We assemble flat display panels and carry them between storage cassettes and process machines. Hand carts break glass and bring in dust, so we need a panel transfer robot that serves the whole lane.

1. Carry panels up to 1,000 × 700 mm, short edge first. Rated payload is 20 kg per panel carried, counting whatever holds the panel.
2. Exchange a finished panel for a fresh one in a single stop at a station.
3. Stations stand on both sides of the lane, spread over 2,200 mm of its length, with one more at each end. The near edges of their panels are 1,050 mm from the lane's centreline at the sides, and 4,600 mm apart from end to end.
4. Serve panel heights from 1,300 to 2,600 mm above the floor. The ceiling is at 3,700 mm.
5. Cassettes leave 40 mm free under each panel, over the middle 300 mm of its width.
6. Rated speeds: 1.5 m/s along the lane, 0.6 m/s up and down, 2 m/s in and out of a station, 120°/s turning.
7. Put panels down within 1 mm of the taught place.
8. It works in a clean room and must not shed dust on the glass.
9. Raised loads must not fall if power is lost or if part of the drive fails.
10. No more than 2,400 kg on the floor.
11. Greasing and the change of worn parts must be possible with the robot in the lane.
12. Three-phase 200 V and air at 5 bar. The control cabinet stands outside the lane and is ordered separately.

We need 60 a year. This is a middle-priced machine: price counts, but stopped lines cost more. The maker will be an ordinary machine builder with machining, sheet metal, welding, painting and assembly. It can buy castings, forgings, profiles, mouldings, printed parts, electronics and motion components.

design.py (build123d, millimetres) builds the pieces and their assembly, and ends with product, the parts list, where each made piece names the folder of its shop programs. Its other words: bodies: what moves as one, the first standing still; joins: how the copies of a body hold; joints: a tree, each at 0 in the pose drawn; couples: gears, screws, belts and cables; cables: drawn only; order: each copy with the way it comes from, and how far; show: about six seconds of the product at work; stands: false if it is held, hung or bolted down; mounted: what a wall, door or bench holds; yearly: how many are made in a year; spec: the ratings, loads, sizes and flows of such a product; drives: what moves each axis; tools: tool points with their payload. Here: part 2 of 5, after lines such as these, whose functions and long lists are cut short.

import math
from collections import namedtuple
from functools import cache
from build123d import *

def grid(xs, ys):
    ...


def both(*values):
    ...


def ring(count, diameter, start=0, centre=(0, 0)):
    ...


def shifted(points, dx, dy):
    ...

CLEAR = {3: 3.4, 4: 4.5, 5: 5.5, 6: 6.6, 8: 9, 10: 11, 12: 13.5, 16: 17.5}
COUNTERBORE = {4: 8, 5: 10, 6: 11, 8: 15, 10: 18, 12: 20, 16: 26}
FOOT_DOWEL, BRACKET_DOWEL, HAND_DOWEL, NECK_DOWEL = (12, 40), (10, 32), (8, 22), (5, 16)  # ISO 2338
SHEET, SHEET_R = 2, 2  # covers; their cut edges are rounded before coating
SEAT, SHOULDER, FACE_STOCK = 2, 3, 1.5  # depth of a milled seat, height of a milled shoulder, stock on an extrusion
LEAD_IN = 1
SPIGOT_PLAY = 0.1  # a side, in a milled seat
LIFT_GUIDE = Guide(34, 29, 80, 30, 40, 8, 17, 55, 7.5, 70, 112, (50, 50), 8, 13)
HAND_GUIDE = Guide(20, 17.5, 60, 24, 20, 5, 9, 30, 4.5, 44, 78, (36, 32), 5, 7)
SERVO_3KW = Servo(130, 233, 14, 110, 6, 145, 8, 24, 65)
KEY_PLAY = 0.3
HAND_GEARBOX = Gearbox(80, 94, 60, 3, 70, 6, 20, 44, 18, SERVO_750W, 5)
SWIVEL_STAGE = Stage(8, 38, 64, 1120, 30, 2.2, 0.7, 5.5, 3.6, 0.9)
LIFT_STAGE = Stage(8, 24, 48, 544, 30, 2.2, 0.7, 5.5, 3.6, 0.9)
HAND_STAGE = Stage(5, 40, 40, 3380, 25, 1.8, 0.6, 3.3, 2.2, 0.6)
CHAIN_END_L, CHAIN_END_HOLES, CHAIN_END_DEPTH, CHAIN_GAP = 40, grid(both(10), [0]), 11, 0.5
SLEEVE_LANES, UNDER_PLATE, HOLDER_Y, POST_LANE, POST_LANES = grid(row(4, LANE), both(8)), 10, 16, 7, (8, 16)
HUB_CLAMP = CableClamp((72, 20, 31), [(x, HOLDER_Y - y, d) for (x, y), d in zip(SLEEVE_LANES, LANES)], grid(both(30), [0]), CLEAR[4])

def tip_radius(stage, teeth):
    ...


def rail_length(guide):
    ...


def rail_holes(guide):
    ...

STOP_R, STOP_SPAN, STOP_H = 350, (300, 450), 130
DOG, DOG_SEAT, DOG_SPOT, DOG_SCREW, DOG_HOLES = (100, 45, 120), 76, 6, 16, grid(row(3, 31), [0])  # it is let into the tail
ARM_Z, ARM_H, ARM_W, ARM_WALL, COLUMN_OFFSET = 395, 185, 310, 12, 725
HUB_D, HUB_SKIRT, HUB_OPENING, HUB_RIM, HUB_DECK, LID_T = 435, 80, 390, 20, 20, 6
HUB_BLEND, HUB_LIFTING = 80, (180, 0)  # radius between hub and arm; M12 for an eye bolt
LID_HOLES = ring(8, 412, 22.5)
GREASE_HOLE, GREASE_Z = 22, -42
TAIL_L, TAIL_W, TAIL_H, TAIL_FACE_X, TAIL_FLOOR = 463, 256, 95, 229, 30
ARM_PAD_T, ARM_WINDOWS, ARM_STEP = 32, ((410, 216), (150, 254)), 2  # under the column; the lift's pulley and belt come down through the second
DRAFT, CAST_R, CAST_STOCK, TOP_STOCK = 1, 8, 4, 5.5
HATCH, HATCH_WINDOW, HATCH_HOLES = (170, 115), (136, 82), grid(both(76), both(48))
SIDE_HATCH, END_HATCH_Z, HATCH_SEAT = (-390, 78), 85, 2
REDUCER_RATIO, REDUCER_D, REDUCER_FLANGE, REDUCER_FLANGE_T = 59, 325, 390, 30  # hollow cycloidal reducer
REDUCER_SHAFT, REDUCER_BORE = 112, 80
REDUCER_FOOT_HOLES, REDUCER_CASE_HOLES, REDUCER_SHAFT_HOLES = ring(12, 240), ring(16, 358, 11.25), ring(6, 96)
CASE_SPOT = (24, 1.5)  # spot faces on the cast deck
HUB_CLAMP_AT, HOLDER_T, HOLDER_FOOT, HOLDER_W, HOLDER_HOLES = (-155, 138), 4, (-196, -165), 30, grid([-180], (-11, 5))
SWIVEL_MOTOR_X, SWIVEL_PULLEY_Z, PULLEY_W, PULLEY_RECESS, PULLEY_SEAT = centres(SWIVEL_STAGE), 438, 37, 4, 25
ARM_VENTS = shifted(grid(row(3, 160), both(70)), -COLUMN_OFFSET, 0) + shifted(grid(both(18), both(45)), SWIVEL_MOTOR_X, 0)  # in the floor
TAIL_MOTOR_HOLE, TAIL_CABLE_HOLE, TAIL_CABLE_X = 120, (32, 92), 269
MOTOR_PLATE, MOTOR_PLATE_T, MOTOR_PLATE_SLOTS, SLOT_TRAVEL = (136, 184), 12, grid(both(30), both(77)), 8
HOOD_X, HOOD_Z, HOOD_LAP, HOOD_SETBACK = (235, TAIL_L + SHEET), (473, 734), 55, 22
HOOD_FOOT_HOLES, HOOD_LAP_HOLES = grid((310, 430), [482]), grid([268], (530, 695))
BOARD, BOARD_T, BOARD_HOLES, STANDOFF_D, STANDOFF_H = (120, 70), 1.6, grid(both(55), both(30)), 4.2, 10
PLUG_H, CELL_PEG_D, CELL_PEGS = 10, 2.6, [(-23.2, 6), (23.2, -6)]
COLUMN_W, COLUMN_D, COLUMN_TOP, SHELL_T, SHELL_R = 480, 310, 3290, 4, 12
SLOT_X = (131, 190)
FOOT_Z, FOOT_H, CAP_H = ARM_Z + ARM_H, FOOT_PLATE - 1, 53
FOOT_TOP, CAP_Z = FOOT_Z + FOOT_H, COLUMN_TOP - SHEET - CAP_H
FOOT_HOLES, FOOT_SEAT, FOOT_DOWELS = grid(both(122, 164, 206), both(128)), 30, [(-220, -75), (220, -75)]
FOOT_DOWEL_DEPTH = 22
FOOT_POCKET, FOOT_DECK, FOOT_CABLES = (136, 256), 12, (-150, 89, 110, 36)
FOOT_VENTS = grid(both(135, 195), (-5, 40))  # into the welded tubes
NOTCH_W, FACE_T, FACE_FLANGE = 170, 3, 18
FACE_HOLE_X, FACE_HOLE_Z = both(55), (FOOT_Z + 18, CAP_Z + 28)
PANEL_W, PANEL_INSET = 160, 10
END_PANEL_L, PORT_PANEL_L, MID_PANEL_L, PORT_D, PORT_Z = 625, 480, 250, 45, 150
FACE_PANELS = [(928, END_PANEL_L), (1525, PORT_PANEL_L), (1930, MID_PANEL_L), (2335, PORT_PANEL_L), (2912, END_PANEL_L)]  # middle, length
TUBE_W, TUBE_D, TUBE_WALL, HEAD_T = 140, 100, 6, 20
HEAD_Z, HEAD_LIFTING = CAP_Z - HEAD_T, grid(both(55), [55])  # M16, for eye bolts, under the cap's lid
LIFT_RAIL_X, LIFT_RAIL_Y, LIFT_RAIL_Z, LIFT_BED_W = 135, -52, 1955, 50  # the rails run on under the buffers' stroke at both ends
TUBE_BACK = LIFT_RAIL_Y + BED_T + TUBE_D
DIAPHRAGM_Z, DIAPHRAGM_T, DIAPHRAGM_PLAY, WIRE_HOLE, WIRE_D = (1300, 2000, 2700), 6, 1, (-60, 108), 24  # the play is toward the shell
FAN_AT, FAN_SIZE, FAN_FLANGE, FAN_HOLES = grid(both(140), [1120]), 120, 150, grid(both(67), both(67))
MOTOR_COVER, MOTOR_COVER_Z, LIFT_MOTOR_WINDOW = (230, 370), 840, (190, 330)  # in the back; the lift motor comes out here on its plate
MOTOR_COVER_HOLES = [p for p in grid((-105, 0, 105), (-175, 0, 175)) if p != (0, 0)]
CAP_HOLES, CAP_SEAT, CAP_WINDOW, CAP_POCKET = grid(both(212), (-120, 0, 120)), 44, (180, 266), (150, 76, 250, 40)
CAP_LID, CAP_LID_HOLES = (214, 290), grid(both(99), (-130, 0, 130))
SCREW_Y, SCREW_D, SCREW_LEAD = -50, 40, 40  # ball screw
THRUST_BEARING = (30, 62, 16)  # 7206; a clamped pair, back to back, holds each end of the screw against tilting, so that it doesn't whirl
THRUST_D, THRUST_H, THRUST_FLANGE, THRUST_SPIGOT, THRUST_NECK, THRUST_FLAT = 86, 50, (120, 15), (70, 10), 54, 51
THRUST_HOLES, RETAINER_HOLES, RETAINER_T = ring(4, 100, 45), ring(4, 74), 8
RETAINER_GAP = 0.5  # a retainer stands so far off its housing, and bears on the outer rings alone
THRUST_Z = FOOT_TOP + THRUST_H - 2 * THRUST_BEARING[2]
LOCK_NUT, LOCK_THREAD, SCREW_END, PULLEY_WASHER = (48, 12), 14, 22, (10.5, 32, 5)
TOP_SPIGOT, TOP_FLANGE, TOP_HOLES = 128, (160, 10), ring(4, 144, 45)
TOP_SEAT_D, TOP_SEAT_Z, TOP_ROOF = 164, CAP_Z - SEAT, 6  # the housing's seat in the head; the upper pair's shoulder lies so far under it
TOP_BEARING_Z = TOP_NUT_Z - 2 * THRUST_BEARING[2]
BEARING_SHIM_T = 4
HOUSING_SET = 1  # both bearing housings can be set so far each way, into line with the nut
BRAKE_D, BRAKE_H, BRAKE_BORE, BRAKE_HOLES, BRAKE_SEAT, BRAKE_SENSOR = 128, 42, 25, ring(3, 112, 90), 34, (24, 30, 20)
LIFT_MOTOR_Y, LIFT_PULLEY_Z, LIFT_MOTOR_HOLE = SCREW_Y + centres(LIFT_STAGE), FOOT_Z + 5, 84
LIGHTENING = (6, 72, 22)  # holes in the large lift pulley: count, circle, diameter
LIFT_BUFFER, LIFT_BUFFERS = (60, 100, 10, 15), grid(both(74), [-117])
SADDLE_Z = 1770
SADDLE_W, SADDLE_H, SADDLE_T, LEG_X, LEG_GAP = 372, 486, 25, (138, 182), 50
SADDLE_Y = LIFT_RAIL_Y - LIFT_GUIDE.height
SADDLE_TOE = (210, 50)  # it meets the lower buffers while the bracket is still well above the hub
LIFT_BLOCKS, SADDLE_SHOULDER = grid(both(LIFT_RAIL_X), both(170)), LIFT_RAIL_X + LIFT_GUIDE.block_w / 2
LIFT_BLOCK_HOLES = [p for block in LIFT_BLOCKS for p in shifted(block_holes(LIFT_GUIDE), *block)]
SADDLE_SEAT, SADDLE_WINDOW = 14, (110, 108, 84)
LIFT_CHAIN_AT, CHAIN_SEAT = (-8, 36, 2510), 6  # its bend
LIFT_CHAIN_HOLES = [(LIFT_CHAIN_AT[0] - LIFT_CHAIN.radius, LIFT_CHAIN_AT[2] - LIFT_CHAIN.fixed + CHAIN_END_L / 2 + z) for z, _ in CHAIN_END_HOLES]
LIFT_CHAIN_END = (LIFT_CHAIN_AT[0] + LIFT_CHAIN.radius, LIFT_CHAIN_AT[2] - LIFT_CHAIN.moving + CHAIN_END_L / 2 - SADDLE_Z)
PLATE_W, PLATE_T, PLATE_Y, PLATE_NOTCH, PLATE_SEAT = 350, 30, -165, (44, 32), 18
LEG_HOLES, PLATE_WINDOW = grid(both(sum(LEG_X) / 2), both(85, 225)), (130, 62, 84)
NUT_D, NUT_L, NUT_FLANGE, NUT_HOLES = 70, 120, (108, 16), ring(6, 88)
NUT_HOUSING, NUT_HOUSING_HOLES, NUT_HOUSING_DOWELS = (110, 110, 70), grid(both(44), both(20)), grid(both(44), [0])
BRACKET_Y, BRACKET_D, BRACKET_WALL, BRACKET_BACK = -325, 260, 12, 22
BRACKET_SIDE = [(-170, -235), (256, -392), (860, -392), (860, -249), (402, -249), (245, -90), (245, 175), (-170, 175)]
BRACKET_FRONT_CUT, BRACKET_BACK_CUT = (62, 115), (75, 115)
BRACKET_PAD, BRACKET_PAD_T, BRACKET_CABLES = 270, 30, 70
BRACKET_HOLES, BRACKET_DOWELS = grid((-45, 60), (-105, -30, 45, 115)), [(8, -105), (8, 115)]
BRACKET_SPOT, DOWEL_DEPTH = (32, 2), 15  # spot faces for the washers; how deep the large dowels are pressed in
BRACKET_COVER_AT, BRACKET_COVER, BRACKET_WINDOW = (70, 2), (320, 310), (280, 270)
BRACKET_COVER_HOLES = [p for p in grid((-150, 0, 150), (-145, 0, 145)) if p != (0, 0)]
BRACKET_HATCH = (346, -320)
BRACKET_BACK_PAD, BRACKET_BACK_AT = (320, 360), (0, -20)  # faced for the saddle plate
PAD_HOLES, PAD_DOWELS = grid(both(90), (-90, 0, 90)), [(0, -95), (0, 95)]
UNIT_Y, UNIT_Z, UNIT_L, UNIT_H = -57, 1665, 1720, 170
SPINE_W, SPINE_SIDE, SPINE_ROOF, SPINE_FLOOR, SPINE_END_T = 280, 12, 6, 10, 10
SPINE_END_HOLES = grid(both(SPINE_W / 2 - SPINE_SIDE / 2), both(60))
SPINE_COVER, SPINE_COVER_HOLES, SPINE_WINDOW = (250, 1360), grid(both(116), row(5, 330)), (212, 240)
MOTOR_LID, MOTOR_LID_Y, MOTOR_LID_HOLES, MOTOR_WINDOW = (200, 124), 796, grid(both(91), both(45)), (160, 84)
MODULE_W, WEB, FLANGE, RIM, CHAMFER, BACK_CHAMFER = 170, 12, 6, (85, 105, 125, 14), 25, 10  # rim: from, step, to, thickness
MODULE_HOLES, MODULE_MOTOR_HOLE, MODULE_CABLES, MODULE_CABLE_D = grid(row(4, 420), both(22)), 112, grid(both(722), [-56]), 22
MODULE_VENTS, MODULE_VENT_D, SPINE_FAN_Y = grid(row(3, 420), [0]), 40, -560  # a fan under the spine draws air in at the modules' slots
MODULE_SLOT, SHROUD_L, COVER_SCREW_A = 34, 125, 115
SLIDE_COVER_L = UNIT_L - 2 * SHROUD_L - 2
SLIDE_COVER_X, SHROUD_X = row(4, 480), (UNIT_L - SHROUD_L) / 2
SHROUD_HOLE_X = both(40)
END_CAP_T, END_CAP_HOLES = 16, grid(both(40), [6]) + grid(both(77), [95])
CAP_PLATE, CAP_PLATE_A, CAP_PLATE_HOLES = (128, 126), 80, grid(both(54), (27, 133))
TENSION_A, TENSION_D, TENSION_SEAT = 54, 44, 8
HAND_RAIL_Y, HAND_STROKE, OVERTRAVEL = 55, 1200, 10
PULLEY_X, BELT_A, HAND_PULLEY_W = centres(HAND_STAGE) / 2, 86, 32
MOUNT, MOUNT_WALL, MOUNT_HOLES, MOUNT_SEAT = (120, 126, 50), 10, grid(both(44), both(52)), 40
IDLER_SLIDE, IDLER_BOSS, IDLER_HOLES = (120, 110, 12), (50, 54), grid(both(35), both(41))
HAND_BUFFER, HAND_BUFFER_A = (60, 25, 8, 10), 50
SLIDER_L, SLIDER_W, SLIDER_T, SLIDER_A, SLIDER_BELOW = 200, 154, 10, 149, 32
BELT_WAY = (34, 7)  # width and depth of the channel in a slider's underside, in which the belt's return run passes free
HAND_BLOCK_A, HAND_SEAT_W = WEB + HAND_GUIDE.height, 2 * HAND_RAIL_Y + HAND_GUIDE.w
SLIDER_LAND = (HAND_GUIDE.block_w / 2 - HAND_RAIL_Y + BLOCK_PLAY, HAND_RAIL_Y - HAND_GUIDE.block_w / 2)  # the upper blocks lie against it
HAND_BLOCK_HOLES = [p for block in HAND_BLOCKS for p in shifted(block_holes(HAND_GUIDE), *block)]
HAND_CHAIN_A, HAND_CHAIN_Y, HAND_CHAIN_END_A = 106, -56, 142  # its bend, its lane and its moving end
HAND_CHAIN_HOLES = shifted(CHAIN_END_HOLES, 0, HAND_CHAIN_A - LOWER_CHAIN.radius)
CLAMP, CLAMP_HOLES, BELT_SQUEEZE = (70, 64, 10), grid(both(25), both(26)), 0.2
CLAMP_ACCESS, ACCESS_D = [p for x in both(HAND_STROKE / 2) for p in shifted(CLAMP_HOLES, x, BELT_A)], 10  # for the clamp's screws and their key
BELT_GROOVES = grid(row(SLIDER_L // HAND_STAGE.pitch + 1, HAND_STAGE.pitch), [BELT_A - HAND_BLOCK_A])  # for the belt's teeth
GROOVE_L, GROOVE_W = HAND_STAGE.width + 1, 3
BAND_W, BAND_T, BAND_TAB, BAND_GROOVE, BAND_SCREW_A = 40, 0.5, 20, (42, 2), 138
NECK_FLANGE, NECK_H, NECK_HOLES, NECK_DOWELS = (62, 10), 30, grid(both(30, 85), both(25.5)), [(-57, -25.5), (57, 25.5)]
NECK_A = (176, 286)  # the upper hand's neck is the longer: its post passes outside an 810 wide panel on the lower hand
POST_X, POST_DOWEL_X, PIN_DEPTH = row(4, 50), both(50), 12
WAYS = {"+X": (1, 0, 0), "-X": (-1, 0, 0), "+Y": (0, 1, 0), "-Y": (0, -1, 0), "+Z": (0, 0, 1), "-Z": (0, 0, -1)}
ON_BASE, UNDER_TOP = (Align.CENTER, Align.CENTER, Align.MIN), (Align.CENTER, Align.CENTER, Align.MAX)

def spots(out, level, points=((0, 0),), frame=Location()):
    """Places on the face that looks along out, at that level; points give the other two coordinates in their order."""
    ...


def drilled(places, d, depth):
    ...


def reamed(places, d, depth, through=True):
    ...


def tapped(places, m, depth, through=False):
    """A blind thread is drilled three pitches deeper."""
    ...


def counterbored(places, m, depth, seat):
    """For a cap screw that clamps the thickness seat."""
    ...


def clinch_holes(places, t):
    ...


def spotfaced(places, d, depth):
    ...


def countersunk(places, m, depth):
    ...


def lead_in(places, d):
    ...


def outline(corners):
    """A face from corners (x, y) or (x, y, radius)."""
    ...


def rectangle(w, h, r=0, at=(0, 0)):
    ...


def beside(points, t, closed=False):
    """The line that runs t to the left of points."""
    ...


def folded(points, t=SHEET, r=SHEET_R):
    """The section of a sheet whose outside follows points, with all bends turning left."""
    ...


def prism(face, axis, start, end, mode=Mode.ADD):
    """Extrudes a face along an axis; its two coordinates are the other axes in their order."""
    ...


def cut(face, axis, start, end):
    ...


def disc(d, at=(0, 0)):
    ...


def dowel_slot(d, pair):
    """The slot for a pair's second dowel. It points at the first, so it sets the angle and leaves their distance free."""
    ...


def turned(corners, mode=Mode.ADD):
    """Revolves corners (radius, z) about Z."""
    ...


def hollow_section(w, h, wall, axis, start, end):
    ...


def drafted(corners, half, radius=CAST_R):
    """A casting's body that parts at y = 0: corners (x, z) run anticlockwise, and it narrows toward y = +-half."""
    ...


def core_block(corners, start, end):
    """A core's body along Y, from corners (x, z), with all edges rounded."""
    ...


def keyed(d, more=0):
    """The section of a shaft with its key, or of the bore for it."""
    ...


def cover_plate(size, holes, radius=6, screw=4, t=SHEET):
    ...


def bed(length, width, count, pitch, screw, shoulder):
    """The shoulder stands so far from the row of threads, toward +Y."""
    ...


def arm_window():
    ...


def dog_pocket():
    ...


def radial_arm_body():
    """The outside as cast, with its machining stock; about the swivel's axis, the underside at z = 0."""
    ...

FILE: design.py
def radial_arm_core(reach=0):
    """The hollow as cast; reach carries it out through the openings, as core prints."""
    end, inner, stock = -COLUMN_OFFSET - COLUMN_W / 2, HUB_D / 2 - ARM_WALL, CAST_STOCK
    pad, roof, under = -COLUMN_OFFSET + COLUMN_W / 2, ARM_H - ARM_STEP - ARM_WALL - 2, ARM_H - ARM_PAD_T
    out = reach + 12
    with BuildPart() as core:
        room = [(end + ARM_WALL, ARM_WALL), (-inner - 40, ARM_WALL), (-inner, HUB_DECK + 2), (-100, HUB_DECK + 2), (-100, ARM_H - HUB_RIM - 2), (-inner, ARM_H - HUB_RIM - 2), (-inner - 40, roof),
                (pad + 70, roof), (pad, under), (end + ARM_WALL, under)]
        add(core_block(room, ARM_WALL - ARM_W / 2, ARM_W / 2 - ARM_WALL))
        room = [(100, TAIL_FLOOR), (TAIL_L - ARM_WALL, TAIL_FLOOR), (TAIL_L - ARM_WALL, TAIL_H - ARM_WALL), (100, TAIL_H - ARM_WALL)]
        add(core_block(room, ARM_WALL - TAIL_W / 2, TAIL_W / 2 - ARM_WALL))
        turned([(0, -HUB_SKIRT - out), (inner, -HUB_SKIRT - out), (inner, -stock, CAST_R), (REDUCER_D / 2 - stock, -stock), (REDUCER_D / 2 - stock, HUB_DECK),
                (inner, HUB_DECK, CAST_R), (inner, ARM_H - HUB_RIM, CAST_R), (HUB_OPENING / 2, ARM_H - HUB_RIM), (HUB_OPENING / 2, ARM_H + out), (0, ARM_H + out)])
        prism(arm_window(), "Z", under - 5, ARM_H + out)
        prism(disc(TAIL_MOTOR_HOLE, (SWIVEL_MOTOR_X, 0)), "Z", TAIL_H - ARM_WALL - 5, TAIL_H + out)
        prism(rectangle(*TAIL_CABLE_HOLE, 12, at=(TAIL_CABLE_X, 0)), "Z", TAIL_H - ARM_WALL - 5, TAIL_H + out)
        prism(rectangle(*HATCH_WINDOW, 15, at=SIDE_HATCH), "Y", 0, -ARM_W / 2 - out)
        prism(rectangle(*HATCH_WINDOW, 15, at=(0, END_HATCH_Z)), "X", end + 30, end - out)
        prism(rectangle(HATCH[0] + 4, HATCH[1] + 4, CAST_R, at=(0, END_HATCH_Z)), "X", end + HATCH_SEAT, end - out)  # a flat seat in the drafted end
    return core.part


@cache
def make_radial_arm():
    end = -COLUMN_OFFSET - COLUMN_W / 2
    with BuildPart() as arm:
        add(radial_arm_body())
        add(radial_arm_core(), mode=Mode.SUBTRACT)
        cut(rectangle(3000, 2 * HUB_D), "Z", ARM_H, ARM_H + 30)
        cut(rectangle(TAIL_L, 2 * TAIL_W, at=(TAIL_FACE_X + TAIL_L / 2, 0)), "Z", TAIL_H, TAIL_H + 30)
        cut(disc(REDUCER_FLANGE + 6), "Z", -CAST_STOCK - 1, 0)
        cut(disc(REDUCER_D), "Z", -1, HUB_DECK + 1)
        lead_in(spots("-Z", 0), REDUCER_D)
        cut(dog_pocket(), "Z", -1, DOG_SPOT)
        drilled(spots("-Z", 0, REDUCER_CASE_HOLES), CLEAR[12], HUB_DECK + 3)
        spotfaced(spots("+Z", HUB_DECK, REDUCER_CASE_HOLES), *CASE_SPOT)
        tapped(spots("+Z", HUB_DECK, HOLDER_HOLES), 6, 10)
        tapped(spots("+Z", HUB_DECK, [HUB_LIFTING]), 12, HUB_DECK, through=True)
        drilled(spots("-Z", 0, ARM_VENTS), CLEAR[8], TAIL_FLOOR + 3)
        tapped(spots("-Z", DOG_SPOT, shifted(DOG_HOLES, STOP_R, 0)), DOG_SCREW, TAIL_FLOOR - DOG_SPOT, through=True)
        drilled(spots("+Z", ARM_H, shifted(FOOT_HOLES, -COLUMN_OFFSET, 0)), CLEAR[16], ARM_PAD_T)
        spotfaced(spots("-Z", 0, shifted(FOOT_HOLES, -COLUMN_OFFSET, 0)), COUNTERBORE[16], ARM_H - FOOT_SEAT)  # the driver reaches through the floor
        reamed(spots("+Z", ARM_H, shifted(FOOT_DOWELS, -COLUMN_OFFSET, 0)), 12, 20, through=False)
        tapped(spots("+Z", ARM_H, LID_HOLES), 5, 12)
        tapped(spots("+Z", TAIL_H, shifted(MOTOR_PLATE_SLOTS, SWIVEL_MOTOR_X, 0)), 8, ARM_WALL, through=True)
        for out in ("-Y", "+Y"):
            tapped(spots(out, WAYS[out][1] * TAIL_W / 2, shifted(HOOD_FOOT_HOLES, 0, -ARM_Z)), 4, 8)
        tapped(spots("-Y", -ARM_W / 2, shifted(HATCH_HOLES, *SIDE_HATCH)), 4, ARM_WALL, through=True)
        tapped(spots("-X", end + HATCH_SEAT, shifted(HATCH_HOLES, 0, END_HATCH_Z)), 4, ARM_WALL - HATCH_SEAT, through=True)
        drilled(spots("-Y", -HUB_D / 2, [(0, GREASE_Z)]), GREASE_HOLE, ARM_WALL + 2)
    return arm.part


@cache
def make_stop_dog():
    with BuildPart() as dog:
        Box(*DOG, align=UNDER_TOP)
        counterbored(spots("-Z", -DOG[2], DOG_HOLES), DOG_SCREW, DOG[2], DOG_SEAT)
    return dog.part


@cache
def make_cable_holder():
    """Stands on the hub's deck and holds the twisting cables clear of the pulley."""
    (x, z), (back, front), half, y, knee = HUB_CLAMP_AT, HOLDER_FOOT, HOLDER_W / 2, HOLDER_Y + HOLDER_T, HUB_DECK + 4 * HOLDER_T
    low, top = z - HUB_CLAMP.size[0] / 2, z + HUB_CLAMP.size[0] / 2
    with BuildPart() as holder:
        prism(folded([(-y, HUB_DECK), (y, HUB_DECK), (y, knee)], HOLDER_T, HOLDER_T), "X", back, front)
        prism(outline([(back, knee), (front, knee), (x + half, low), (x + half, top, 5), (x - half, top, 5), (x - half, low)]), "Y", HOLDER_Y, y)
        drilled(spots("+Z", HUB_DECK + HOLDER_T, HOLDER_HOLES), CLEAR[6], HOLDER_T)
        tapped(spots("+Y", y, [(x, z + up) for up, _ in HUB_CLAMP.holes]), 4, HOLDER_T, through=True)
    return holder.part


@cache
def make_hub_lid():
    with BuildPart() as lid:
        Cylinder(HUB_D / 2, LID_T, align=ON_BASE)
        countersunk(spots("+Z", LID_T, LID_HOLES), 5, LID_T)
    return lid.part


def groove_circle(stage, teeth):
    """The diameter on which the grooves' round roots have their centres."""
    return 2 * (tip_radius(stage, teeth) - stage.depth) + stage.groove


def toothed_wheel(stage, teeth, width):
    """Each HTD groove is a round root that opens out to the rim through two tip radii."""
    rim, root, pitch = tip_radius(stage, teeth), stage.groove / 2, 360 / teeth
    low, high = groove_circle(stage, teeth) / 2, rim - stage.tip
    spread = math.degrees(math.acos((low**2 + high**2 - (root + stage.tip) ** 2) / (2 * low * high)))
    with BuildSketch() as section:
        with BuildLine():
            for k in range(teeth):
                polar = lambda r, turn=0: Vector(r, 0).rotate(Axis.Z, (k + 0.5) * pitch + turn)
                first, second = (polar(low) + (polar(high, turn) - polar(low)).normalized() * root for turn in both(spread))
                RadiusArc(polar(rim, -spread), first, -stage.tip)
                ThreePointArc(first, polar(rim - stage.depth), second)
                RadiusArc(second, polar(rim, spread), -stage.tip)
                RadiusArc(polar(rim, spread), polar(rim, pitch - spread), -rim)
        make_face()
    extrude(section.sketch, amount=width, dir=WAYS["+Z"])


@cache
def make_swivel_pulley():
    with BuildPart() as pulley:
        toothed_wheel(SWIVEL_STAGE, SWIVEL_STAGE.large, PULLEY_W)
        cut(disc(REDUCER_BORE), "Z", 0, PULLEY_W)
        cut(disc(REDUCER_SHAFT), "Z", 0, PULLEY_RECESS)
        lead_in(spots("-Z", 0), REDUCER_SHAFT)
        counterbored(spots("+Z", PULLEY_W, REDUCER_SHAFT_HOLES), 6, PULLEY_W - PULLEY_RECESS, PULLEY_SEAT)
    return pulley.part


@cache
def make_motor_plate():
    """Slides along X on its slots to tension the belt."""
    with BuildPart() as plate:
        prism(rectangle(*MOTOR_PLATE, 8), "Z", 0, MOTOR_PLATE_T)
        cut(disc(SERVO_3KW.pilot), "Z", 0, MOTOR_PLATE_T)
        lead_in(spots("+Z", MOTOR_PLATE_T), SERVO_3KW.pilot)
        with BuildSketch():
            with Locations(*MOTOR_PLATE_SLOTS):
                SlotCenterToCenter(SLOT_TRAVEL, CLEAR[8])
        extrude(amount=MOTOR_PLATE_T, mode=Mode.SUBTRACT)
        tapped(spots("+Z", MOTOR_PLATE_T, ring(4, SERVO_3KW.pcd, 45)), 8, MOTOR_PLATE_T, through=True)
    return plate.part


@cache
def make_hood():
    half, start = TAIL_W / 2 + SHEET, HOOD_X[0] + HOOD_SETBACK
    with BuildPart() as hood:
        prism(folded([(start, -half), (HOOD_X[1], -half), (HOOD_X[1], half), (start, half)]), "Z", HOOD_Z[0], HOOD_Z[1] - SHEET)
        for out in ("-Y", "+Y"):
            drilled(spots(out, WAYS[out][1] * half, HOOD_FOOT_HOLES), CLEAR[4], SHEET)
            clinch_holes(spots(out, WAYS[out][1] * half, HOOD_LAP_HOLES), SHEET)
    return hood.part


@cache
def make_hood_lid():
    """The hood's top and inner end; its two returns lap over the sides."""
    half, lap, (left, right), top, bend = TAIL_W / 2 + 2 * SHEET, HOOD_X[0] + HOOD_LAP, HOOD_X, HOOD_Z[1], SHEET + SHEET_R
    with BuildPart() as lid:
        prism(folded([(lap, half), (left, half), (left, -half), (lap, -half)]), "Z", ARM_Z + TAIL_H + 1, top - bend - 1)
        prism(folded([(right, top), (left, top), (left, top - 20)]), "Y", bend + 1 - half, half - bend - 1)
        prism(rectangle(right - left - bend - 2, 2 * (half - SHEET), 1, at=((right + left + bend + 2) / 2, 0)), "Z", top - SHEET, top)
        for out in ("-Y", "+Y"):
            drilled(spots(out, WAYS[out][1] * half, HOOD_LAP_HOLES), CLEAR[4], SHEET)
    return lid.part


@cache
def make_hatch():
    with BuildPart() as hatch:
        cover_plate(HATCH, HATCH_HOLES, radius=14)
    return hatch.part


@cache
def make_board_hatch():
    with BuildPart() as hatch:
        cover_plate(HATCH, HATCH_HOLES, radius=14)
        drilled(spots("+Z", SHEET, BOARD_HOLES), STANDOFF_D, SHEET)  # for M3 self-clinching stand-offs
    return hatch.part


@cache
def make_junction_board():
    with BuildPart() as board:
        prism(rectangle(*BOARD), "Z", 0, BOARD_T)
        drilled(spots("+Z", BOARD_T, BOARD_HOLES), 3.2, BOARD_T)
        drilled(spots("+Z", BOARD_T, CELL_PEGS), CELL_PEG_D, BOARD_T)
    return board.part


# ---------------------------------------------------------------- column, about its own axis
def column_plan():
    """The outline of foot and cap, notched for the face cover's tongues."""
    x, y, r, notch = COLUMN_W / 2, COLUMN_D / 2, SHELL_R + SHELL_T, NOTCH_W / 2
    return outline([(-x, -y, r), (-notch - 12, -y, 12), (-notch, FACE_T - y, 12), (notch, FACE_T - y, 12), (notch + 12, -y, 12), (x, -y, r), (x, y, r), (-x, y, r)])


@cache
def make_column_foot():
    with BuildPart() as foot:
        prism(column_plan(), "Z", 0, FOOT_H)
        cut(rectangle(*FOOT_POCKET, 40), "Z", 0, FOOT_H - FOOT_DECK)
        cut(disc(THRUST_SPIGOT[0] + 2 * HOUSING_SET, (0, SCREW_Y)), "Z", 0, FOOT_H)
        cut(disc(LIFT_MOTOR_HOLE, (0, LIFT_MOTOR_Y)), "Z", 0, FOOT_H)
        cut(rectangle(*FOOT_CABLES[2:], 14, at=FOOT_CABLES[:2]), "Z", 0, FOOT_H)
        tapped(spots("-Z", 0, FOOT_HOLES), 16, 33)
        drilled(spots("+Z", FOOT_H, FOOT_VENTS), CLEAR[8], FOOT_H)
        reamed(spots("-Z", 0, FOOT_DOWELS[:1]), FOOT_DOWEL[0], FOOT_DOWEL_DEPTH, through=False)
        cut(dowel_slot(FOOT_DOWEL[0], FOOT_DOWELS), "Z", 0, FOOT_DOWEL_DEPTH)
        tapped(spots("+Z", FOOT_H, shifted(THRUST_HOLES, 0, SCREW_Y)), 6, FOOT_DECK, through=True)
        tapped(spots("+Z", FOOT_H, [(y, LIFT_MOTOR_Y + x) for x, y in MOTOR_PLATE_SLOTS]), 8, 14)
        tapped(spots("+Z", FOOT_H, LIFT_BUFFERS), LIFT_BUFFER[2], 18)
        tapped(spots("-Y", FACE_T - COLUMN_D / 2, grid(FACE_HOLE_X, [FACE_HOLE_Z[0] - FOOT_Z])), 5, 12)
    return foot.part


@cache
def make_column_shell():
    x, y = COLUMN_W / 2, COLUMN_D / 2
    with BuildPart() as shell:
        prism(folded([(SLOT_X[1], -y), (x, -y), (x, y), (-x, y), (-x, -y), (-SLOT_X[1], -y)], SHELL_T, SHELL_R), "Z", 0, CAP_Z - FOOT_TOP)
        for at in shifted(FAN_AT, 0, -FOOT_TOP):
            cut(rectangle(FAN_SIZE + 2, FAN_SIZE + 2, 8, at=at), "Y", y - SHELL_T, y)
            tapped(spots("+Y", y, shifted(FAN_HOLES, *at)), 4, SHELL_T, through=True)
        cut(rectangle(*LIFT_MOTOR_WINDOW, 15, at=(0, MOTOR_COVER_Z - FOOT_TOP)), "Y", y - SHELL_T, y)
        tapped(spots("+Y", y, shifted(MOTOR_COVER_HOLES, 0, MOTOR_COVER_Z - FOOT_TOP)), 4, SHELL_T, through=True)
        drilled(spots("+Y", y, shifted(LIFT_CHAIN_HOLES, 0, -FOOT_TOP)), CLEAR[4], SHELL_T)
    return shell.part


@cache
def make_motor_cover():
    with BuildPart() as cover:
        cover_plate(MOTOR_COVER, MOTOR_COVER_HOLES, radius=14)
    return cover.part


@cache
def make_column_tube():
    with BuildPart() as tube:
        hollow_section(TUBE_W, TUBE_D, TUBE_WALL, "Z", 0, HEAD_Z - FOOT_TOP)
    return tube.part


@cache
def make_lift_bed():
    return bed(rail_length(LIFT_GUIDE) + 10, LIFT_BED_W, LIFT_GUIDE.holes, LIFT_GUIDE.pitch, LIFT_GUIDE.screw, LIFT_GUIDE.w / 2)

@cache
def make_diaphragm():
    x, y = (size / 2 - SHELL_T - DIAPHRAGM_PLAY for size in (COLUMN_W, COLUMN_D))
    with BuildPart() as diaphragm:
        prism(outline([(-x, TUBE_BACK), (x, TUBE_BACK), (x, y, SHELL_R + 4), (-x, y, SHELL_R + 4)]), "Z", 0, DIAPHRAGM_T)
        drilled(spots("+Z", DIAPHRAGM_T, [WIRE_HOLE]), WIRE_D, DIAPHRAGM_T)
    return diaphragm.part


@cache
def make_column_head():
    with BuildPart() as head:
        prism(rectangle(COLUMN_W - 2 * SHELL_T, COLUMN_D - 2 * SHELL_T, SHELL_R), "Z", 0, HEAD_T)
        cut(disc(TOP_SPIGOT + 2 * HOUSING_SET, (0, SCREW_Y)), "Z", 0, HEAD_T)
        cut(disc(TOP_SEAT_D, (0, SCREW_Y)), "Z", HEAD_T - SEAT, HEAD_T)  # milled after welding, square to the rails' beds
        drilled(spots("+Z", HEAD_T, [WIRE_HOLE]), WIRE_D, HEAD_T)
        tapped(spots("+Z", HEAD_T, CAP_HOLES), 8, HEAD_T, through=True)
        tapped(spots("+Z", HEAD_T, HEAD_LIFTING), 16, HEAD_T, through=True)
        tapped(spots("+Z", HEAD_T - SEAT, shifted(TOP_HOLES, 0, SCREW_Y)), 6, HEAD_T - SEAT, through=True)
        tapped(spots("+Z", HEAD_T, LIFT_BUFFERS), LIFT_BUFFER[2], HEAD_T, through=True)
    return head.part


@cache
def make_column_cap():
    x, width, length, depth = CAP_POCKET
    with BuildPart() as cap:
        prism(column_plan(), "Z", 0, CAP_H)
        cut(rectangle(*CAP_WINDOW, 20), "Z", 0, CAP_H)
        for at in both(x):
            cut(rectangle(width, length, 20, at=(at, 0)), "Z", 0, depth)
        counterbored(spots("+Z", CAP_H, CAP_HOLES), 8, CAP_H, CAP_SEAT)
        tapped(spots("+Z", CAP_H, CAP_LID_HOLES), 4, 10)
        tapped(spots("-Y", FACE_T - COLUMN_D / 2, grid(FACE_HOLE_X, [FACE_HOLE_Z[1] - CAP_Z])), 5, 11)
    return cap.part


@cache
def make_cap_lid():
    with BuildPart() as lid:
        cover_plate(CAP_LID, CAP_LID_HOLES)
    return lid.part


def face_panel_holes(length):
    return grid(both(PANEL_W / 2 - PANEL_INSET), both(length / 2 - 40))


@cache
def make_face_cover():
    """Stands between the two slots; its tongues lie in the notches of foot and cap."""
    x, y, bend = SLOT_X[0], -COLUMN_D / 2, 2 * FACE_T
    with BuildPart() as cover:
        prism(folded([(-x, y + FACE_FLANGE), (-x, y), (x, y), (x, y + FACE_FLANGE)], FACE_T, FACE_T), "Z", FOOT_TOP + 25, HEAD_Z - 5)
        prism(rectangle(2 * (x - bend - 1), CAP_Z - FOOT_TOP - 2, at=(0, (CAP_Z + FOOT_TOP) / 2)), "Y", y, y + FACE_T)
        prism(rectangle(PANEL_W, COLUMN_TOP - FOOT_Z - 8, 4, at=(0, (COLUMN_TOP + FOOT_Z) / 2)), "Y", y, y + FACE_T)
        drilled(spots("-Y", y, grid(FACE_HOLE_X, FACE_HOLE_Z)), CLEAR[5], FACE_T)
        for z, length in FACE_PANELS:
            cut(rectangle(PANEL_W - 4 * PANEL_INSET, length - 80, 12, at=(0, z)), "Y", y, y + FACE_T)
            clinch_holes(spots("-Y", y, shifted(face_panel_holes(length), 0, z)), FACE_T)
    return cover.part


@cache
def make_long_panel():
    with BuildPart() as panel:
        cover_plate((PANEL_W, END_PANEL_L), face_panel_holes(END_PANEL_L), radius=12)
    return panel.part


@cache
def make_port_panel():
    with BuildPart() as panel:
        cover_plate((PANEL_W, PORT_PANEL_L), face_panel_holes(PORT_PANEL_L), radius=12)
        cut(disc(PORT_D, (0, PORT_Z)), "Z", 0, SHEET)  # the grease gun reaches the ball screw here
    return panel.part


@cache
def make_middle_panel():
    with BuildPart() as panel:
        cover_plate((PANEL_W, MID_PANEL_L), face_panel_holes(MID_PANEL_L), radius=12)
    return panel.part


@cache
def make_thrust_housing():
    """It finds its place with the saddle run to the bottom, and is then tightened."""
    (flange, thick), (spigot, drop), seat, c = THRUST_FLANGE, THRUST_SPIGOT, THRUST_BEARING[1] / 2, LEAD_IN
    floor, rim = THRUST_Z - FOOT_TOP, THRUST_H - RETAINER_GAP
    with BuildPart() as housing:
        turned([(THRUST_NECK / 2, -drop), (spigot / 2 - c, -drop), (spigot / 2, c - drop), (spigot / 2, 0), (flange / 2, 0), (flange / 2, thick), (THRUST_D / 2, thick),
                (THRUST_D / 2, rim), (seat + c, rim), (seat, rim - c), (seat, floor), (THRUST_NECK / 2, floor)])
        cut(rectangle(flange, flange, at=(0, THRUST_FLAT + flange / 2)), "Z", 0, thick)  # room for the motor's plate
        drilled(spots("+Z", thick, THRUST_HOLES), 6 + 2 * HOUSING_SET, thick)
        tapped(spots("+Z", rim, RETAINER_HOLES), 5, 11)
    return housing.part


@cache
def make_bearing_retainer():
    with BuildPart() as retainer:
        turned([(THRUST_NECK / 2, 0), (THRUST_D / 2, 0), (THRUST_D / 2, RETAINER_T - LEAD_IN), (THRUST_D / 2 - LEAD_IN, RETAINER_T), (SCREW_D / 2 + 1, RETAINER_T),
                (SCREW_D / 2 + 1, 2), (THRUST_NECK / 2, 2)])
        drilled(spots("+Z", RETAINER_T, RETAINER_HOLES), CLEAR[5], RETAINER_T)
    return retainer.part


@cache
def make_top_housing():
    """It finds its place with the saddle run to the top, and is then tightened. Its bearings are clamped from below; the brake stands on top, over the lock nut."""
    (flange, thick), spigot, seat, c = TOP_FLANGE, TOP_SPIGOT / 2, THRUST_BEARING[1] / 2, LEAD_IN
    roof, rim = -TOP_ROOF, TOP_BEARING_Z + RETAINER_GAP - TOP_SEAT_Z
    with BuildPart() as housing:
        turned([(seat + c, rim), (spigot - c, rim), (spigot, rim + c), (spigot, 0), (flange / 2, 0), (flange / 2, thick),
                (THRUST_NECK / 2, thick), (THRUST_NECK / 2, roof), (seat, roof), (seat, rim + c)])
        drilled(spots("+Z", thick, TOP_HOLES), 6 + 2 * HOUSING_SET, thick)
        tapped(spots("+Z", thick, BRAKE_HOLES), 6, 14)
        tapped(spots("-Z", rim, RETAINER_HOLES), 5, 11)
    return housing.part


@cache
def make_bearing_shim():
    """Lies between the screw's shoulder and the upper pair. It is ground 0.1 thinner than that gap measures, so that the lock nut stretches the screw."""
    bore, c = THRUST_BEARING[0] / 2 + SPIGOT_PLAY, LEAD_IN
    with BuildPart() as shim:
        turned([(bore, 0), (SCREW_D / 2, 0), (SCREW_D / 2, BEARING_SHIM_T), (bore + c, BEARING_SHIM_T), (bore, BEARING_SHIM_T - c)])
    return shim.part


@cache
def make_lift_pulley():
    count, circle, d = LIGHTENING
    with BuildPart() as pulley:
        toothed_wheel(LIFT_STAGE, LIFT_STAGE.large, PULLEY_W)
        reamed(spots("+Z", PULLEY_W), SCREW_END, PULLEY_W)
        cut(keyed(SCREW_END, KEY_PLAY), "Z", 0, PULLEY_W)
        lead_in(spots("+Z", PULLEY_W), SCREW_END)
        drilled(spots("+Z", PULLEY_W, ring(count, circle, 30)), d, PULLEY_W)
    return pulley.part


# ---------------------------------------------------------------- saddle and bracket
@cache
def make_saddle():
    """Lies on the blocks at z = 0, with Y up the column; its four legs pass through the slots, and the right blocks lie against its shoulder."""
    top, (x, width, high), (toe, drop) = SADDLE_Y - PLATE_Y, SADDLE_WINDOW, SADDLE_TOE
    side = [(toe / 2, -SADDLE_H / 2 - drop, 6), (toe / 2, -SADDLE_H / 2, 12), (SADDLE_W / 2, -SADDLE_H / 2, 6), (SADDLE_W / 2, SADDLE_H / 2, 6)]
    with BuildPart() as saddle:
        prism(outline(side + [(-a, b, r) for a, b, r in side[::-1]]), "Z", -SHOULDER, SADDLE_T)
        cut(rectangle(SADDLE_W, 2 * SADDLE_H, at=(SADDLE_SHOULDER - SADDLE_W / 2, 0)), "Z", -SHOULDER, 0)
        for at in grid(both(sum(LEG_X) / 2), both((SADDLE_H / 2 - 4 + LEG_GAP) / 2)):
            prism(rectangle(LEG_X[1] - LEG_X[0], SADDLE_H / 2 - 4 - LEG_GAP, 6, at=at), "Z", SADDLE_T, top)
        cut(rectangle(width, high, 12, at=(x, 0)), "Z", 0, SADDLE_T)
        counterbored(spots("+Z", SADDLE_T, [p for p in LIFT_BLOCK_HOLES if abs(p[0]) < LEG_X[0]]), 8, SADDLE_T, SADDLE_SEAT)
        counterbored(spots("+Z", top, [p for p in LIFT_BLOCK_HOLES if abs(p[0]) > LEG_X[0]]), 8, top, SADDLE_SEAT)
        counterbored(spots("+Z", SADDLE_T, NUT_HOUSING_HOLES), 10, SADDLE_T, SADDLE_SEAT)
        reamed(spots("+Z", SADDLE_T, NUT_HOUSING_DOWELS[:1]), BRACKET_DOWEL[0], SADDLE_T)
        cut(dowel_slot(BRACKET_DOWEL[0], NUT_HOUSING_DOWELS), "Z", 0, SADDLE_T)
        counterbored(spots("+Z", SADDLE_T, shifted([(y, x) for x, y in CHAIN_END_HOLES], *LIFT_CHAIN_END)), 4, SADDLE_T, CHAIN_SEAT)
        tapped(spots("+Z", top, LEG_HOLES), 10, 25)
    return saddle.part


@cache
def make_saddle_plate():
    x, y, (notch, depth) = PLATE_W / 2, SADDLE_H / 2, PLATE_NOTCH
    with BuildPart() as plate:
        prism(outline([(-x, -y, 4), (x, -y, 4), (x, y, 4), (notch / 2, y, 4), (notch / 2, y - depth, 12), (-notch / 2, y - depth, 12), (-notch / 2, y, 4), (-x, y, 4)]), "Z", 0, PLATE_T)
        cut(rectangle(*PLATE_WINDOW[1:], 12, at=(PLATE_WINDOW[0], 0)), "Z", 0, PLATE_T)
        counterbored(spots("+Z", PLATE_T, LEG_HOLES), 10, PLATE_T, PLATE_SEAT)
        tapped(spots("+Z", PLATE_T, BRACKET_HOLES), 12, PLATE_T, through=True)
        reamed(spots("+Z", PLATE_T, BRACKET_DOWELS), BRACKET_DOWEL[0], DOWEL_DEPTH, through=False)
    return plate.part


@cache
def make_nut_housing():
    width, depth, high = NUT_HOUSING
    face = SADDLE_Y - SCREW_Y
    with BuildPart() as housing:
        prism(rectangle(width, depth, 3, at=(0, face + depth / 2)), "Z", -high / 2, high / 2)
        cut(disc(NUT_D), "Z", -high / 2, high / 2)
        lead_in(spots("+Z", high / 2), NUT_D)
        tapped(spots("+Z", high / 2, NUT_HOLES), 8, 22)
        tapped(spots("-Y", face, NUT_HOUSING_HOLES), 10, 24)
        reamed(spots("-Y", face, NUT_HOUSING_DOWELS), BRACKET_DOWEL[0], DOWEL_DEPTH, through=False)
    return housing.part


BRACKET_PAD_Z = UNIT_Z - UNIT_H / 2 - SADDLE_Z


def bracket_wedges(inset=0):
    """The two upright corners that are taken off the box, as (face, from z, to z)."""
    left, right, y = BRACKET_SIDE[0][0] + inset, BRACKET_SIDE[5][0] - inset, BRACKET_D / 2
    (a, b), (c, d) = BRACKET_FRONT_CUT, BRACKET_BACK_CUT
    front = outline([(left - a / 2, -y + 1.5 * b), (left - a / 2, -y - b / 2), (left + 1.5 * a, -y - b / 2)])
    back = outline([(right + c / 2, y - 1.5 * d), (right + c / 2, y + d / 2), (right - 1.5 * c, y + d / 2)])
    return [(front, -500, 500), (back, BRACKET_SIDE[5][1] + 20, 500)]


def bracket_body():
    """The outside as cast, with its machining stock; about the column's axis, its own middle plane and the saddle's middle."""
    x, half, top = COLUMN_OFFSET, BRACKET_PAD / 2, BRACKET_PAD_Z + TOP_STOCK
    side = BRACKET_SIDE[:3] + [(x + half, top), (x - half, top), (x - half - 15, BRACKET_SIDE[3][1])] + BRACKET_SIDE[4:]
    with BuildPart() as body:
        add(drafted(side, BRACKET_D / 2))
        prism(rectangle(*BRACKET_BACK_PAD, 10, at=BRACKET_BACK_AT), "Y", 0, BRACKET_D / 2 + CAST_STOCK)
        for face, low, high in bracket_wedges():
            cut(face, "Z", low, high)
    return body.part


def bracket_core(reach=0):
    """The hollow as cast; reach carries it out through the openings, as core prints."""
    x, half, y, out = COLUMN_OFFSET, BRACKET_PAD / 2, BRACKET_D / 2, reach + 12
    top = BRACKET_PAD_Z - BRACKET_PAD_T + BRACKET_WALL
    side = BRACKET_SIDE[:3] + [(x + half, top), (x - half, top), (x - half - 15, BRACKET_SIDE[3][1])] + BRACKET_SIDE[4:]
    with BuildPart() as core:
        add(core_block(beside(side, BRACKET_WALL, True), BRACKET_WALL - y, y - BRACKET_BACK))
        for face, low, high in bracket_wedges(BRACKET_WALL + 2):
            cut(face, "Z", low - BRACKET_WALL, high)
        prism(rectangle(*BRACKET_WINDOW, 20, at=BRACKET_COVER_AT), "Y", -y + 2 * BRACKET_WALL, -y - out)
        prism(rectangle(*HATCH_WINDOW, 15, at=BRACKET_HATCH), "Y", 0, -y - out)
        prism(rectangle(*PLATE_WINDOW[1:], 12, at=(PLATE_WINDOW[0] - 4, 0)), "Y", 0, y + out)
        prism(disc(BRACKET_CABLES, (x, 0)), "Z", top - 30, BRACKET_PAD_Z + out)
    return core.part


@cache
def make_bracket():
    y = BRACKET_D / 2
    with BuildPart() as bracket:
        add(bracket_body())
        add(bracket_core(), mode=Mode.SUBTRACT)
        cut(rectangle(1000, 1000), "Y", y, y + 20)
        cut(rectangle(BRACKET_PAD + 60, 2 * BRACKET_D, at=(COLUMN_OFFSET, 0)), "Z", BRACKET_PAD_Z, BRACKET_PAD_Z + 30)
        drilled(spots("+Y", y, BRACKET_HOLES), CLEAR[12], BRACKET_BACK)
        spotfaced(spots("-Y", y - BRACKET_BACK, BRACKET_HOLES), *BRACKET_SPOT)
        reamed(spots("+Y", y, BRACKET_DOWELS[:1]), BRACKET_DOWEL[0], BRACKET_BACK)
        cut(dowel_slot(BRACKET_DOWEL[0], BRACKET_DOWELS), "Y", y, y - BRACKET_BACK)
        tapped(spots("+Z", BRACKET_PAD_Z, shifted(PAD_HOLES, COLUMN_OFFSET, 0)), 12, BRACKET_PAD_T, through=True)
        reamed(spots("+Z", BRACKET_PAD_Z, shifted(PAD_DOWELS, COLUMN_OFFSET, 0)), BRACKET_DOWEL[0], DOWEL_DEPTH, through=False)
        tapped(spots("-Y", -y, shifted(BRACKET_COVER_HOLES, *BRACKET_COVER_AT) + shifted(HATCH_HOLES, *BRACKET_HATCH)), 4, 8)
    return bracket.part


@cache
def make_bracket_cover():
    with BuildPart() as cover:
        cover_plate(BRACKET_COVER, BRACKET_COVER_HOLES, radius=14)
    return cover.part


# ---------------------------------------------------------------- arm unit
SPINE_HOLLOW = [(x * (SPINE_W / 2 - SPINE_SIDE), z, 4) for x, z in ((-1, SPINE_FLOOR - UNIT_H / 2), (1, SPINE_FLOOR - UNIT_H / 2), (1, UNIT_H / 2 - SPINE_ROOF), (-1, UNIT_H / 2 - SPINE_ROOF))]


@cache
def make_spine():
    """The box beam between the two modules; both hand motors lie in it."""
    top, pad = UNIT_H / 2, BRACKET_Y - UNIT_Y
    with BuildPart() as spine:
        prism(rectangle(SPINE_W, UNIT_H), "Y", -UNIT_L / 2, UNIT_L / 2)
        cut(outline(SPINE_HOLLOW), "Y", -UNIT_L / 2, UNIT_L / 2)
        for side, out in ((-1, "-X"), (1, "+X")):
            x = side * SPINE_W / 2
            for face in (disc(MODULE_MOTOR_HOLE, (-side * PULLEY_X, 0)), disc(MODULE_CABLE_D, MODULE_CABLES[1]), *(disc(MODULE_VENT_D, at) for at in MODULE_VENTS)):
                cut(face, "X", x, x - side * SPINE_SIDE)
            tapped(spots(out, x, MODULE_HOLES), 8, SPINE_SIDE, through=True)
            cut(rectangle(*MOTOR_WINDOW, 12, at=(0, side * MOTOR_LID_Y)), "Z", top, top - SPINE_ROOF)
            tapped(spots("+Z", top, shifted(MOTOR_LID_HOLES, 0, side * MOTOR_LID_Y)), 4, SPINE_ROOF, through=True)
            tapped(spots(out[0] + "Y", side * UNIT_L / 2, SPINE_END_HOLES), 4, 12)
        cut(rectangle(*SPINE_WINDOW, 12, at=(0, pad)), "Z", top, top - SPINE_ROOF)
        tapped(spots("+Z", top, SPINE_COVER_HOLES), 4, SPINE_ROOF, through=True)
        cut(disc(BRACKET_CABLES, (0, pad)), "Z", -top, SPINE_FLOOR - top)
        drilled(spots("-Z", -top, shifted(PAD_HOLES, 0, pad)), CLEAR[12], SPINE_FLOOR)
        reamed(spots("-Z", -top, shifted(PAD_DOWELS[:1], 0, pad)), BRACKET_DOWEL[0], SPINE_FLOOR)
        cut(dowel_slot(BRACKET_DOWEL[0], shifted(PAD_DOWELS, 0, pad)), "Z", -top, SPINE_FLOOR - top)
        cut(rectangle(FAN_SIZE + 2, FAN_SIZE + 2, 8, at=(0, SPINE_FAN_Y)), "Z", -top, SPINE_FLOOR - top)
        tapped(spots("-Z", -top, shifted(FAN_HOLES, 0, SPINE_FAN_Y)), 4, SPINE_FLOOR, through=True)
    return spine.part


@cache
def make_spine_end():
    with BuildPart() as end:
        prism(rectangle(SPINE_W - 1, UNIT_H, 2), "Z", 0, SPINE_END_T)
        countersunk(spots("+Z", SPINE_END_T, SPINE_END_HOLES), 4, SPINE_END_T)
    return end.part


@cache
def make_spine_cover():
    with BuildPart() as cover:
        cover_plate(SPINE_COVER, SPINE_COVER_HOLES)
    return cover.part


@cache
def make_motor_lid():
    with BuildPart() as lid:
        cover_plate(MOTOR_LID, MOTOR_LID_HOLES)
    return lid.part


def housing_section(stock=0):
    """As extruded, with so much stock on its back."""
    top, (start, step, end, thick) = UNIT_H / 2, RIM
    half = [(top - BACK_CHAMFER - stock, -stock), (top, BACK_CHAMFER, 1), (top, step), (top - SHEET, step), (top - SHEET, end, 1), (top - thick, end, 1), (top - thick, start, 2),
            (top - FLANGE, start - 8, 2), (top - FLANGE, WEB + SHOULDER, 1)]
    return half + [(-y, *rest) for y, *rest in half[::-1]]


@cache
def make_slide_housing():
    """Its floor is milled between two shoulders, against which the rails lie."""
    top = UNIT_H / 2 - SHEET
    with BuildPart() as housing:
        prism(outline(housing_section()), "X", -UNIT_L / 2, UNIT_L / 2)
        cut(rectangle(UNIT_L, HAND_SEAT_W), "Z", WEB, WEB + SHOULDER)
        for face in (disc(MODULE_MOTOR_HOLE, (-PULLEY_X, 0)), *(disc(MODULE_VENT_D, at) for at in MODULE_VENTS)):
            cut(face, "Z", 0, WEB)
        drilled(spots("-Z", 0, MODULE_CABLES), MODULE_CABLE_D, WEB + SHOULDER)
        drilled(spots("+Y", UNIT_H / 2, CLAMP_ACCESS), ACCESS_D, RIM[3])
        drilled(spots("-Z", 0, MODULE_HOLES), CLEAR[8], WEB)
        drilled(spots("-Y", -UNIT_H / 2, HAND_CHAIN_HOLES), CLEAR[4], FLANGE)
        tapped(spots("-Z", 0, [(x, y) for x, _ in rail_holes(HAND_GUIDE) for y in both(HAND_RAIL_Y)]), HAND_GUIDE.screw, WEB, through=True)
        tapped(spots("-Z", 0, shifted(MOUNT_HOLES, -PULLEY_X, 0) + shifted(IDLER_HOLES, PULLEY_X, 0)), 6, WEB, through=True)
        for side, sign in ((-1, "-"), (1, "+")):
            along = SLIDE_COVER_X + [at + x for at in both(SHROUD_X) for x in SHROUD_HOLE_X]
            tapped(spots(sign + "Y", side * top, grid(along, [COVER_SCREW_A])), 4, RIM[3] - SHEET, through=True)
            tapped(spots(sign + "X", side * UNIT_L / 2, END_CAP_HOLES), 5, 13)
    return housing.part


def module_edge():
    """The outside of a module, from the housing's step round the chamfer."""
    return [(UNIT_H / 2, RIM[1] + 0.5), (UNIT_H / 2, MODULE_W - CHAMFER), (UNIT_H / 2 - CHAMFER, MODULE_W)]


@cache
def make_slide_cover():
    with BuildPart() as cover:
        prism(folded(module_edge() + [(MODULE_SLOT / 2, MODULE_W)]), "X", -SLIDE_COVER_L / 2, SLIDE_COVER_L / 2)
        drilled(spots("+Y", UNIT_H / 2, grid(SLIDE_COVER_X, [COVER_SCREW_A])), CLEAR[4], SHEET)
    return cover.part


@cache
def make_end_shroud():
    with BuildPart() as shroud:
        prism(folded(module_edge() + [(-y, z) for y, z in module_edge()[::-1]]), "X", -SHROUD_L / 2, SHROUD_L / 2)
        for out in ("-Y", "+Y"):
            drilled(spots(out, WAYS[out][1] * UNIT_H / 2, grid(SHROUD_HOLE_X, [COVER_SCREW_A])), CLEAR[4], SHEET)
    return shroud.part


@cache
def make_end_cap():
    """X is the module's height, Y its width, and Z points away from it."""
    top = UNIT_H / 2
    half = [(top - BACK_CHAMFER, 0, 2), (top, BACK_CHAMFER, 2), (top, MODULE_W - CHAMFER, 4), (top - CHAMFER, MODULE_W, 4)]
    with BuildPart() as cap:
        prism(outline(half + [(-x, y, r) for x, y, r in half[::-1]]), "Z", 0, END_CAP_T)
        cut(disc(TENSION_D, (0, TENSION_A)), "Z", TENSION_SEAT, END_CAP_T)
        drilled(spots("+Z", TENSION_SEAT, [(0, TENSION_A)]), CLEAR[8], TENSION_SEAT)
        drilled(spots("+Z", END_CAP_T, END_CAP_HOLES), CLEAR[5], END_CAP_T)
        tapped(spots("+Z", END_CAP_T, CAP_PLATE_HOLES + [(0, BAND_SCREW_A)]), 4, END_CAP_T, through=True)
    return cap.part


@cache
def make_cap_plate():
    with BuildPart() as plate:
        cover_plate(CAP_PLATE, shifted(CAP_PLATE_HOLES, 0, -CAP_PLATE_A), radius=10)
    return plate.part


@cache
def make_tension_plate():
    with BuildPart() as plate:
        cover_plate(CAP_PLATE, shifted(CAP_PLATE_HOLES, 0, -CAP_PLATE_A), radius=10)
        cut(disc(TENSION_D, (0, TENSION_A - CAP_PLATE_A)), "Z", 0, SHEET)
    return plate.part


@cache
def make_drive_mount():
    length, width, high = MOUNT
    with BuildPart() as mount:
        prism(rectangle(length, width, 6), "Z", 0, high)
        cut(disc(HAND_GEARBOX.d + 4), "Z", 0, high - MOUNT_WALL)
        cut(disc(HAND_GEARBOX.pilot), "Z", 0, high)
        drilled(spots("+Z", high, ring(4, HAND_GEARBOX.pcd, 45)), CLEAR[6], MOUNT_WALL)
        counterbored(spots("+Z", high, MOUNT_HOLES), 6, high, MOUNT_SEAT)
        tapped(spots("+X", length / 2, [(0, HAND_BUFFER_A - WEB)]), HAND_BUFFER[2], 12)
    return mount.part


@cache
def make_idler_slide():
    """The tension screw draws it along X; then four screws clamp it through the slots."""
    (length, width, thick), (boss, high) = IDLER_SLIDE, IDLER_BOSS
    with BuildPart() as slide:
        prism(rectangle(length, width, 6), "Z", 0, thick)
        prism(rectangle(length, boss), "Z", thick, high)
        with BuildSketch():
            with Locations(*IDLER_HOLES):
                SlotCenterToCenter(SLOT_TRAVEL, CLEAR[6])
        extrude(amount=thick, mode=Mode.SUBTRACT)
        tapped(spots("+Z", high), 12, 27)
        tapped(spots("+X", length / 2, [(0, TENSION_A - WEB)]), 8, 30)
        tapped(spots("-X", -length / 2, [(0, HAND_BUFFER_A - WEB)]), HAND_BUFFER[2], 12)
    return slide.part


BELT_Y = tip_radius(HAND_STAGE, HAND_STAGE.small)


def slider_section(stock=0):
    """As extruded, with so much stock on the face for the neck."""
    half, high = SLIDER_W / 2, SLIDER_A - HAND_BLOCK_A + stock
    (inner, outer), roof = (BELT_A - HAND_BLOCK_A + z for z in both(BELT_WAY[0] / 2)), BELT_WAY[1] - SLIDER_BELOW
    channel = [(-SLIDER_BELOW, outer, 1), (roof, outer, 2), (roof, inner, 2), (-SLIDER_BELOW, inner, 1)]
    return [(-half, -SEAT, 1), (half, -SEAT, 1), (half, SLIDER_T, 1), (BELT_Y, SLIDER_T, 2), (BELT_Y, high), (-SLIDER_BELOW, high), *channel, (-SLIDER_BELOW, SLIDER_T, 2), (-half, SLIDER_T, 1)]


@cache
def make_slider():
    """Lies on the blocks at z = 0 and passes between the belt's two runs; the belt's two ends are clamped into its grooves."""
    high, chain_holes = SLIDER_A - HAND_BLOCK_A, shifted(CHAIN_END_HOLES, 0, HAND_CHAIN_END_A - HAND_BLOCK_A)
    with BuildPart() as slider:
        prism(outline(slider_section()), "X", -SLIDER_L / 2, SLIDER_L / 2)
        for edge in SLIDER_LAND:
            cut(rectangle(SLIDER_L, SLIDER_W, at=(0, edge + math.copysign(SLIDER_W / 2, edge))), "Z", -SEAT, 0)
        with BuildSketch(Plane.XZ.offset(-BELT_Y)):
            with Locations(*BELT_GROOVES):
                SlotCenterToCenter(GROOVE_L, GROOVE_W, rotation=90)
        extrude(amount=HAND_STAGE.depth, mode=Mode.SUBTRACT)
        drilled(spots("-Z", 0, HAND_BLOCK_HOLES), CLEAR[5], SLIDER_T)
        tapped(spots("+Z", high, NECK_HOLES), 5, 13)
        reamed(spots("+Z", high, NECK_DOWELS), NECK_DOWEL[0], NECK_DOWEL[1] / 2, through=False)
        spotfaced(spots("+Y", BELT_Y, chain_holes), COUNTERBORE[4], BELT_Y + SLIDER_BELOW - CHAIN_SEAT)
        drilled(spots("-Y", -SLIDER_BELOW, chain_holes), CLEAR[4], CHAIN_SEAT)
        tapped(spots("+Y", BELT_Y, shifted(CLAMP_HOLES, 0, BELT_A - HAND_BLOCK_A)), 5, 13)
    return slider.part


@cache
def make_belt_clamp():
    length, width, thick = CLAMP
    with BuildPart() as clamp:
        Box(length, width, thick, align=ON_BASE)
        cut(rectangle(length, GROOVE_L), "Z", 0, HAND_STAGE.back - BELT_SQUEEZE)
        drilled(spots("+Z", thick, CLAMP_HOLES), CLEAR[5], thick)
    return clamp.part

def slider_neck(outer):
    """Bridges the slot band and leaves the module through the slot."""
    (width, thick), high = NECK_FLANGE, outer - SLIDER_A
    short = high < NECK_H
    with BuildPart() as neck:
        Box(SLIDER_L, width, thick, align=ON_BASE)
        Box(SLIDER_L, NECK_H, high, align=ON_BASE)
        cut(rectangle(SLIDER_L, BAND_GROOVE[0]), "Z", 0, BAND_GROOVE[1])
        drilled(spots("-Z", 0, NECK_HOLES), CLEAR[5], thick)
        reamed(spots("-Z", 0, NECK_DOWELS[:1]), NECK_DOWEL[0], thick)
        cut(dowel_slot(NECK_DOWEL[0], NECK_DOWELS), "Z", 0, thick)
        tapped(spots("+Z", high, grid(POST_X, [0])), 8, NECK_A[0] - SLIDER_A - BAND_GROOVE[1], through=short)
        reamed(spots("+Z", high, grid(POST_DOWEL_X, [0])), HAND_DOWEL[0], PIN_DEPTH, through=False)
    return neck.part


@cache
def make_neck():
    return slider_neck(NECK_A[0])


@cache
def make_long_neck():
    return slider_neck(NECK_A[1])


@cache
def make_slot_band():
    """A baffle behind the slot, and wider than it. It touches nothing, so that it makes no dust; the spine's fan draws the air inward round it."""
    x, top = UNIT_L / 2, SLIDER_A + (BAND_GROOVE[1] + BAND_T) / 2
    with BuildPart() as band:
        prism(folded([(x, top - BAND_TAB), (x, top), (-x, top), (-x, top - BAND_TAB)], BAND_T, 1), "Y", -BAND_W / 2, BAND_W / 2)
        for out in ("-X", "+X"):
            drilled(spots(out, WAYS[out][0] * x, [(0, BAND_SCREW_A)]), CLEAR[4], BAND_T)
    return band.part
